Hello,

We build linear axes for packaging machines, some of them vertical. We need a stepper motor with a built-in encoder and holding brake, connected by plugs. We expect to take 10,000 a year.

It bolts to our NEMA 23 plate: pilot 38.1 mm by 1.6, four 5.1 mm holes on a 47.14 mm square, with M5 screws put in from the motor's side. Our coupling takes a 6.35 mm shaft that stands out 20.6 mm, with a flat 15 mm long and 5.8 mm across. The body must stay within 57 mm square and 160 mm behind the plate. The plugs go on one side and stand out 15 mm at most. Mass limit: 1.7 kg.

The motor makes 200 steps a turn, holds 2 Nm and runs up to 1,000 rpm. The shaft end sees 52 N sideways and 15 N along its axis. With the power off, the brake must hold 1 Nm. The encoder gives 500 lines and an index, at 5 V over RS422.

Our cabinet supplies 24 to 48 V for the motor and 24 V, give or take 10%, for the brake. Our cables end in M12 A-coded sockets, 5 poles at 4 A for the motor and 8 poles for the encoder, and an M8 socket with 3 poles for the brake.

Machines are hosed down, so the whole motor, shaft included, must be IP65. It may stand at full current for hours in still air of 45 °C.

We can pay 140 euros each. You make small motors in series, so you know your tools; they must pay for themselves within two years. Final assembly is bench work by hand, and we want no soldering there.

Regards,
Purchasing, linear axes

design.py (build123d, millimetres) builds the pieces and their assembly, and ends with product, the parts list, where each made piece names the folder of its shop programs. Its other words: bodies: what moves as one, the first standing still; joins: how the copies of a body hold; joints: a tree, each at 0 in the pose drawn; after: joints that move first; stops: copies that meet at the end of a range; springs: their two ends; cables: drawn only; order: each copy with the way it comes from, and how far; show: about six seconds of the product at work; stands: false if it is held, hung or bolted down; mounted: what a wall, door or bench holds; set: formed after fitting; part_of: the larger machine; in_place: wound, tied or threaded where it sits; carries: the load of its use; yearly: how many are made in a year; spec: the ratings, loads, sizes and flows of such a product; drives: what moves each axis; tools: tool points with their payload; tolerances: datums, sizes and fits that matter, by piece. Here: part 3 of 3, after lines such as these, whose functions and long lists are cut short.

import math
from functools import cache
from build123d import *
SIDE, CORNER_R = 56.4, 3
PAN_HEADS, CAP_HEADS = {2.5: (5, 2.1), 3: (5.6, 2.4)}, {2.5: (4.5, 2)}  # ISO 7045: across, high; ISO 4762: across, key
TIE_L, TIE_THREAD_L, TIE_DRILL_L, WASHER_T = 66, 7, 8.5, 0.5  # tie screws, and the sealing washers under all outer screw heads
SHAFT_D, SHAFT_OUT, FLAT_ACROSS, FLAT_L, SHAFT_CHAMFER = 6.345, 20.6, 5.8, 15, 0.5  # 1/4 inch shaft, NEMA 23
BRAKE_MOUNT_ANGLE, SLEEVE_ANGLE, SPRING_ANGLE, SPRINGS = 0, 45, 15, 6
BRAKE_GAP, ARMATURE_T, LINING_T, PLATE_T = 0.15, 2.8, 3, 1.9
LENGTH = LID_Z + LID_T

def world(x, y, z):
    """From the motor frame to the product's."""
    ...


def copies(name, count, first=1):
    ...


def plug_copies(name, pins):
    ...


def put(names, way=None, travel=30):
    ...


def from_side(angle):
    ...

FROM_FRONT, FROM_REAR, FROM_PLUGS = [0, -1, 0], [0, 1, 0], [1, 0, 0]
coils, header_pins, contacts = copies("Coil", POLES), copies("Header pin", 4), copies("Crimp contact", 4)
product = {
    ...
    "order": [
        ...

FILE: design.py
        {"group": "encoder plug", "steps": [put(plug_copies("Encoder plug", 8)), put("M12 O-ring-2", [-1, 0, 0], 15)]},
        {"group": "brake plug", "steps": [put(plug_copies("Brake plug", 3)), put("M8 O-ring-1", [-1, 0, 0], 15)]},
        {"group": "bobbin", "steps": [put("Brake spool-1"), {"put": ["Brake coil-1"], "in_place": "wound"}]},
        # a splined mandrel through the bore centres the disc while the counter plate is screwed down
        {"group": "brake", "steps": [put("Brake body-1"), put("@bobbin", FROM_REAR), put("Grommet-1", FROM_REAR, 12), {"put": ["Potting-1"], "in_place": "poured"},
                                     put("Brake carrier-1", FROM_FRONT), put(copies("Brake screw", 3), FROM_FRONT),
                                     put(copies("Brake spring", SPRINGS), FROM_REAR), put("Armature-1", FROM_REAR), put(copies("Brake sleeve", 3), FROM_REAR),
                                     put("Friction disc-1", FROM_REAR), put("Counter plate-1", FROM_REAR), put(copies("Plate screw", 3), FROM_REAR), put("Brake socket-1", FROM_REAR)]},
        {"group": "cover", "steps": [put("Brake cover-1"), put("@brake plug", FROM_PLUGS)]},
        *[{"group": f"sealed screw {k}", "steps": [put(f"Cover screw-{k}"), put(f"Sealing washer-{k}", FROM_FRONT, 55)]} for k in range(1, 5)],
        *[{"group": f"sealed tie {k}", "steps": [put(f"Tie screw-{k}"), put(f"Sealing washer-{k + 4}", FROM_REAR, 70)]} for k in range(1, 5)],
        # the M12 plugs come wired: their lead plugs and the lug pass the ports, and they are screwed into the empty housing
        put("Rear housing-1"), put("@motor plug", FROM_PLUGS), put("@encoder plug", FROM_PLUGS),
        put("Stack seal-2", FROM_FRONT, 10), put("@stator", FROM_FRONT), put("@rotor", FROM_FRONT, 130), put("@front", FROM_FRONT, 40),
        *[put(f"@sealed tie {k}", FROM_FRONT, 80) for k in range(1, 5)], {"put": copies("Screw sealant", 4), "in_place": "poured"},
        put("@reader", FROM_REAR, 55), put("@code wheel", FROM_REAR, 55), put("Set screw-1", from_side(0), 35),
        put("Encoder cap-1", FROM_REAR, 55), put(copies("Board screw", 2), FROM_REAR), put("Felt ring-1", FROM_REAR, 35),
        put("Earth lug-1", FROM_REAR), put("Earth screw-1", FROM_REAR), put(["Motor lead plug-1", *contacts], FROM_REAR), put("Encoder lead plug-1", FROM_REAR),
        put("Brake hub-1", FROM_REAR), put("Set screw-2", from_side(0)), put("Set screw-3", from_side(-90)),
        # the shaft is turned until the spline enters the disc, and the brake is lifted with 24 V while its screws are tightened
        put("@brake", FROM_REAR, 45), put(copies("Carrier screw", 4), FROM_REAR, 40), put("Cover seal-1", FROM_REAR, 40), put("@cover", FROM_REAR, 50),
        {"put": ["Brake lead plug-1"], "path": [[6, 0, 0], [0, 20, 0]]}, put("Cover seal-2", FROM_REAR, 10), put("End lid-1", FROM_REAR, 10),
        *[put(f"@sealed screw {k}", FROM_REAR, 55) for k in range(1, 5)],
    ],
    "show": [{"move": {"brake": BRAKE_GAP}, "seconds": 0.4}, {"move": {"shaft": 90}, "seconds": 0.7}, {"move": {"shaft": 180}, "seconds": 0.7},
             {"move": {"shaft": 900}, "seconds": 2, "steady": True}, {"move": {"shaft": 0}, "seconds": 2}, {"move": {"brake": 0}, "seconds": 0.4}],
    "spec": {"grams": 1360, "volts": 48, "ip": 65, "size": [None, SHAFT_OUT + LENGTH + WASHER_T + PAN_HEADS[3][1], SIDE], "mates": [["Front shield-1", "NEMA 23"]],
             "loads": [{"joint": "shaft", "newton_metres": 2}, {"on": "Shaft-1", "newtons": 15, "way": FROM_REAR, "at": world(0, 0, -SHAFT_OUT)}]},
}
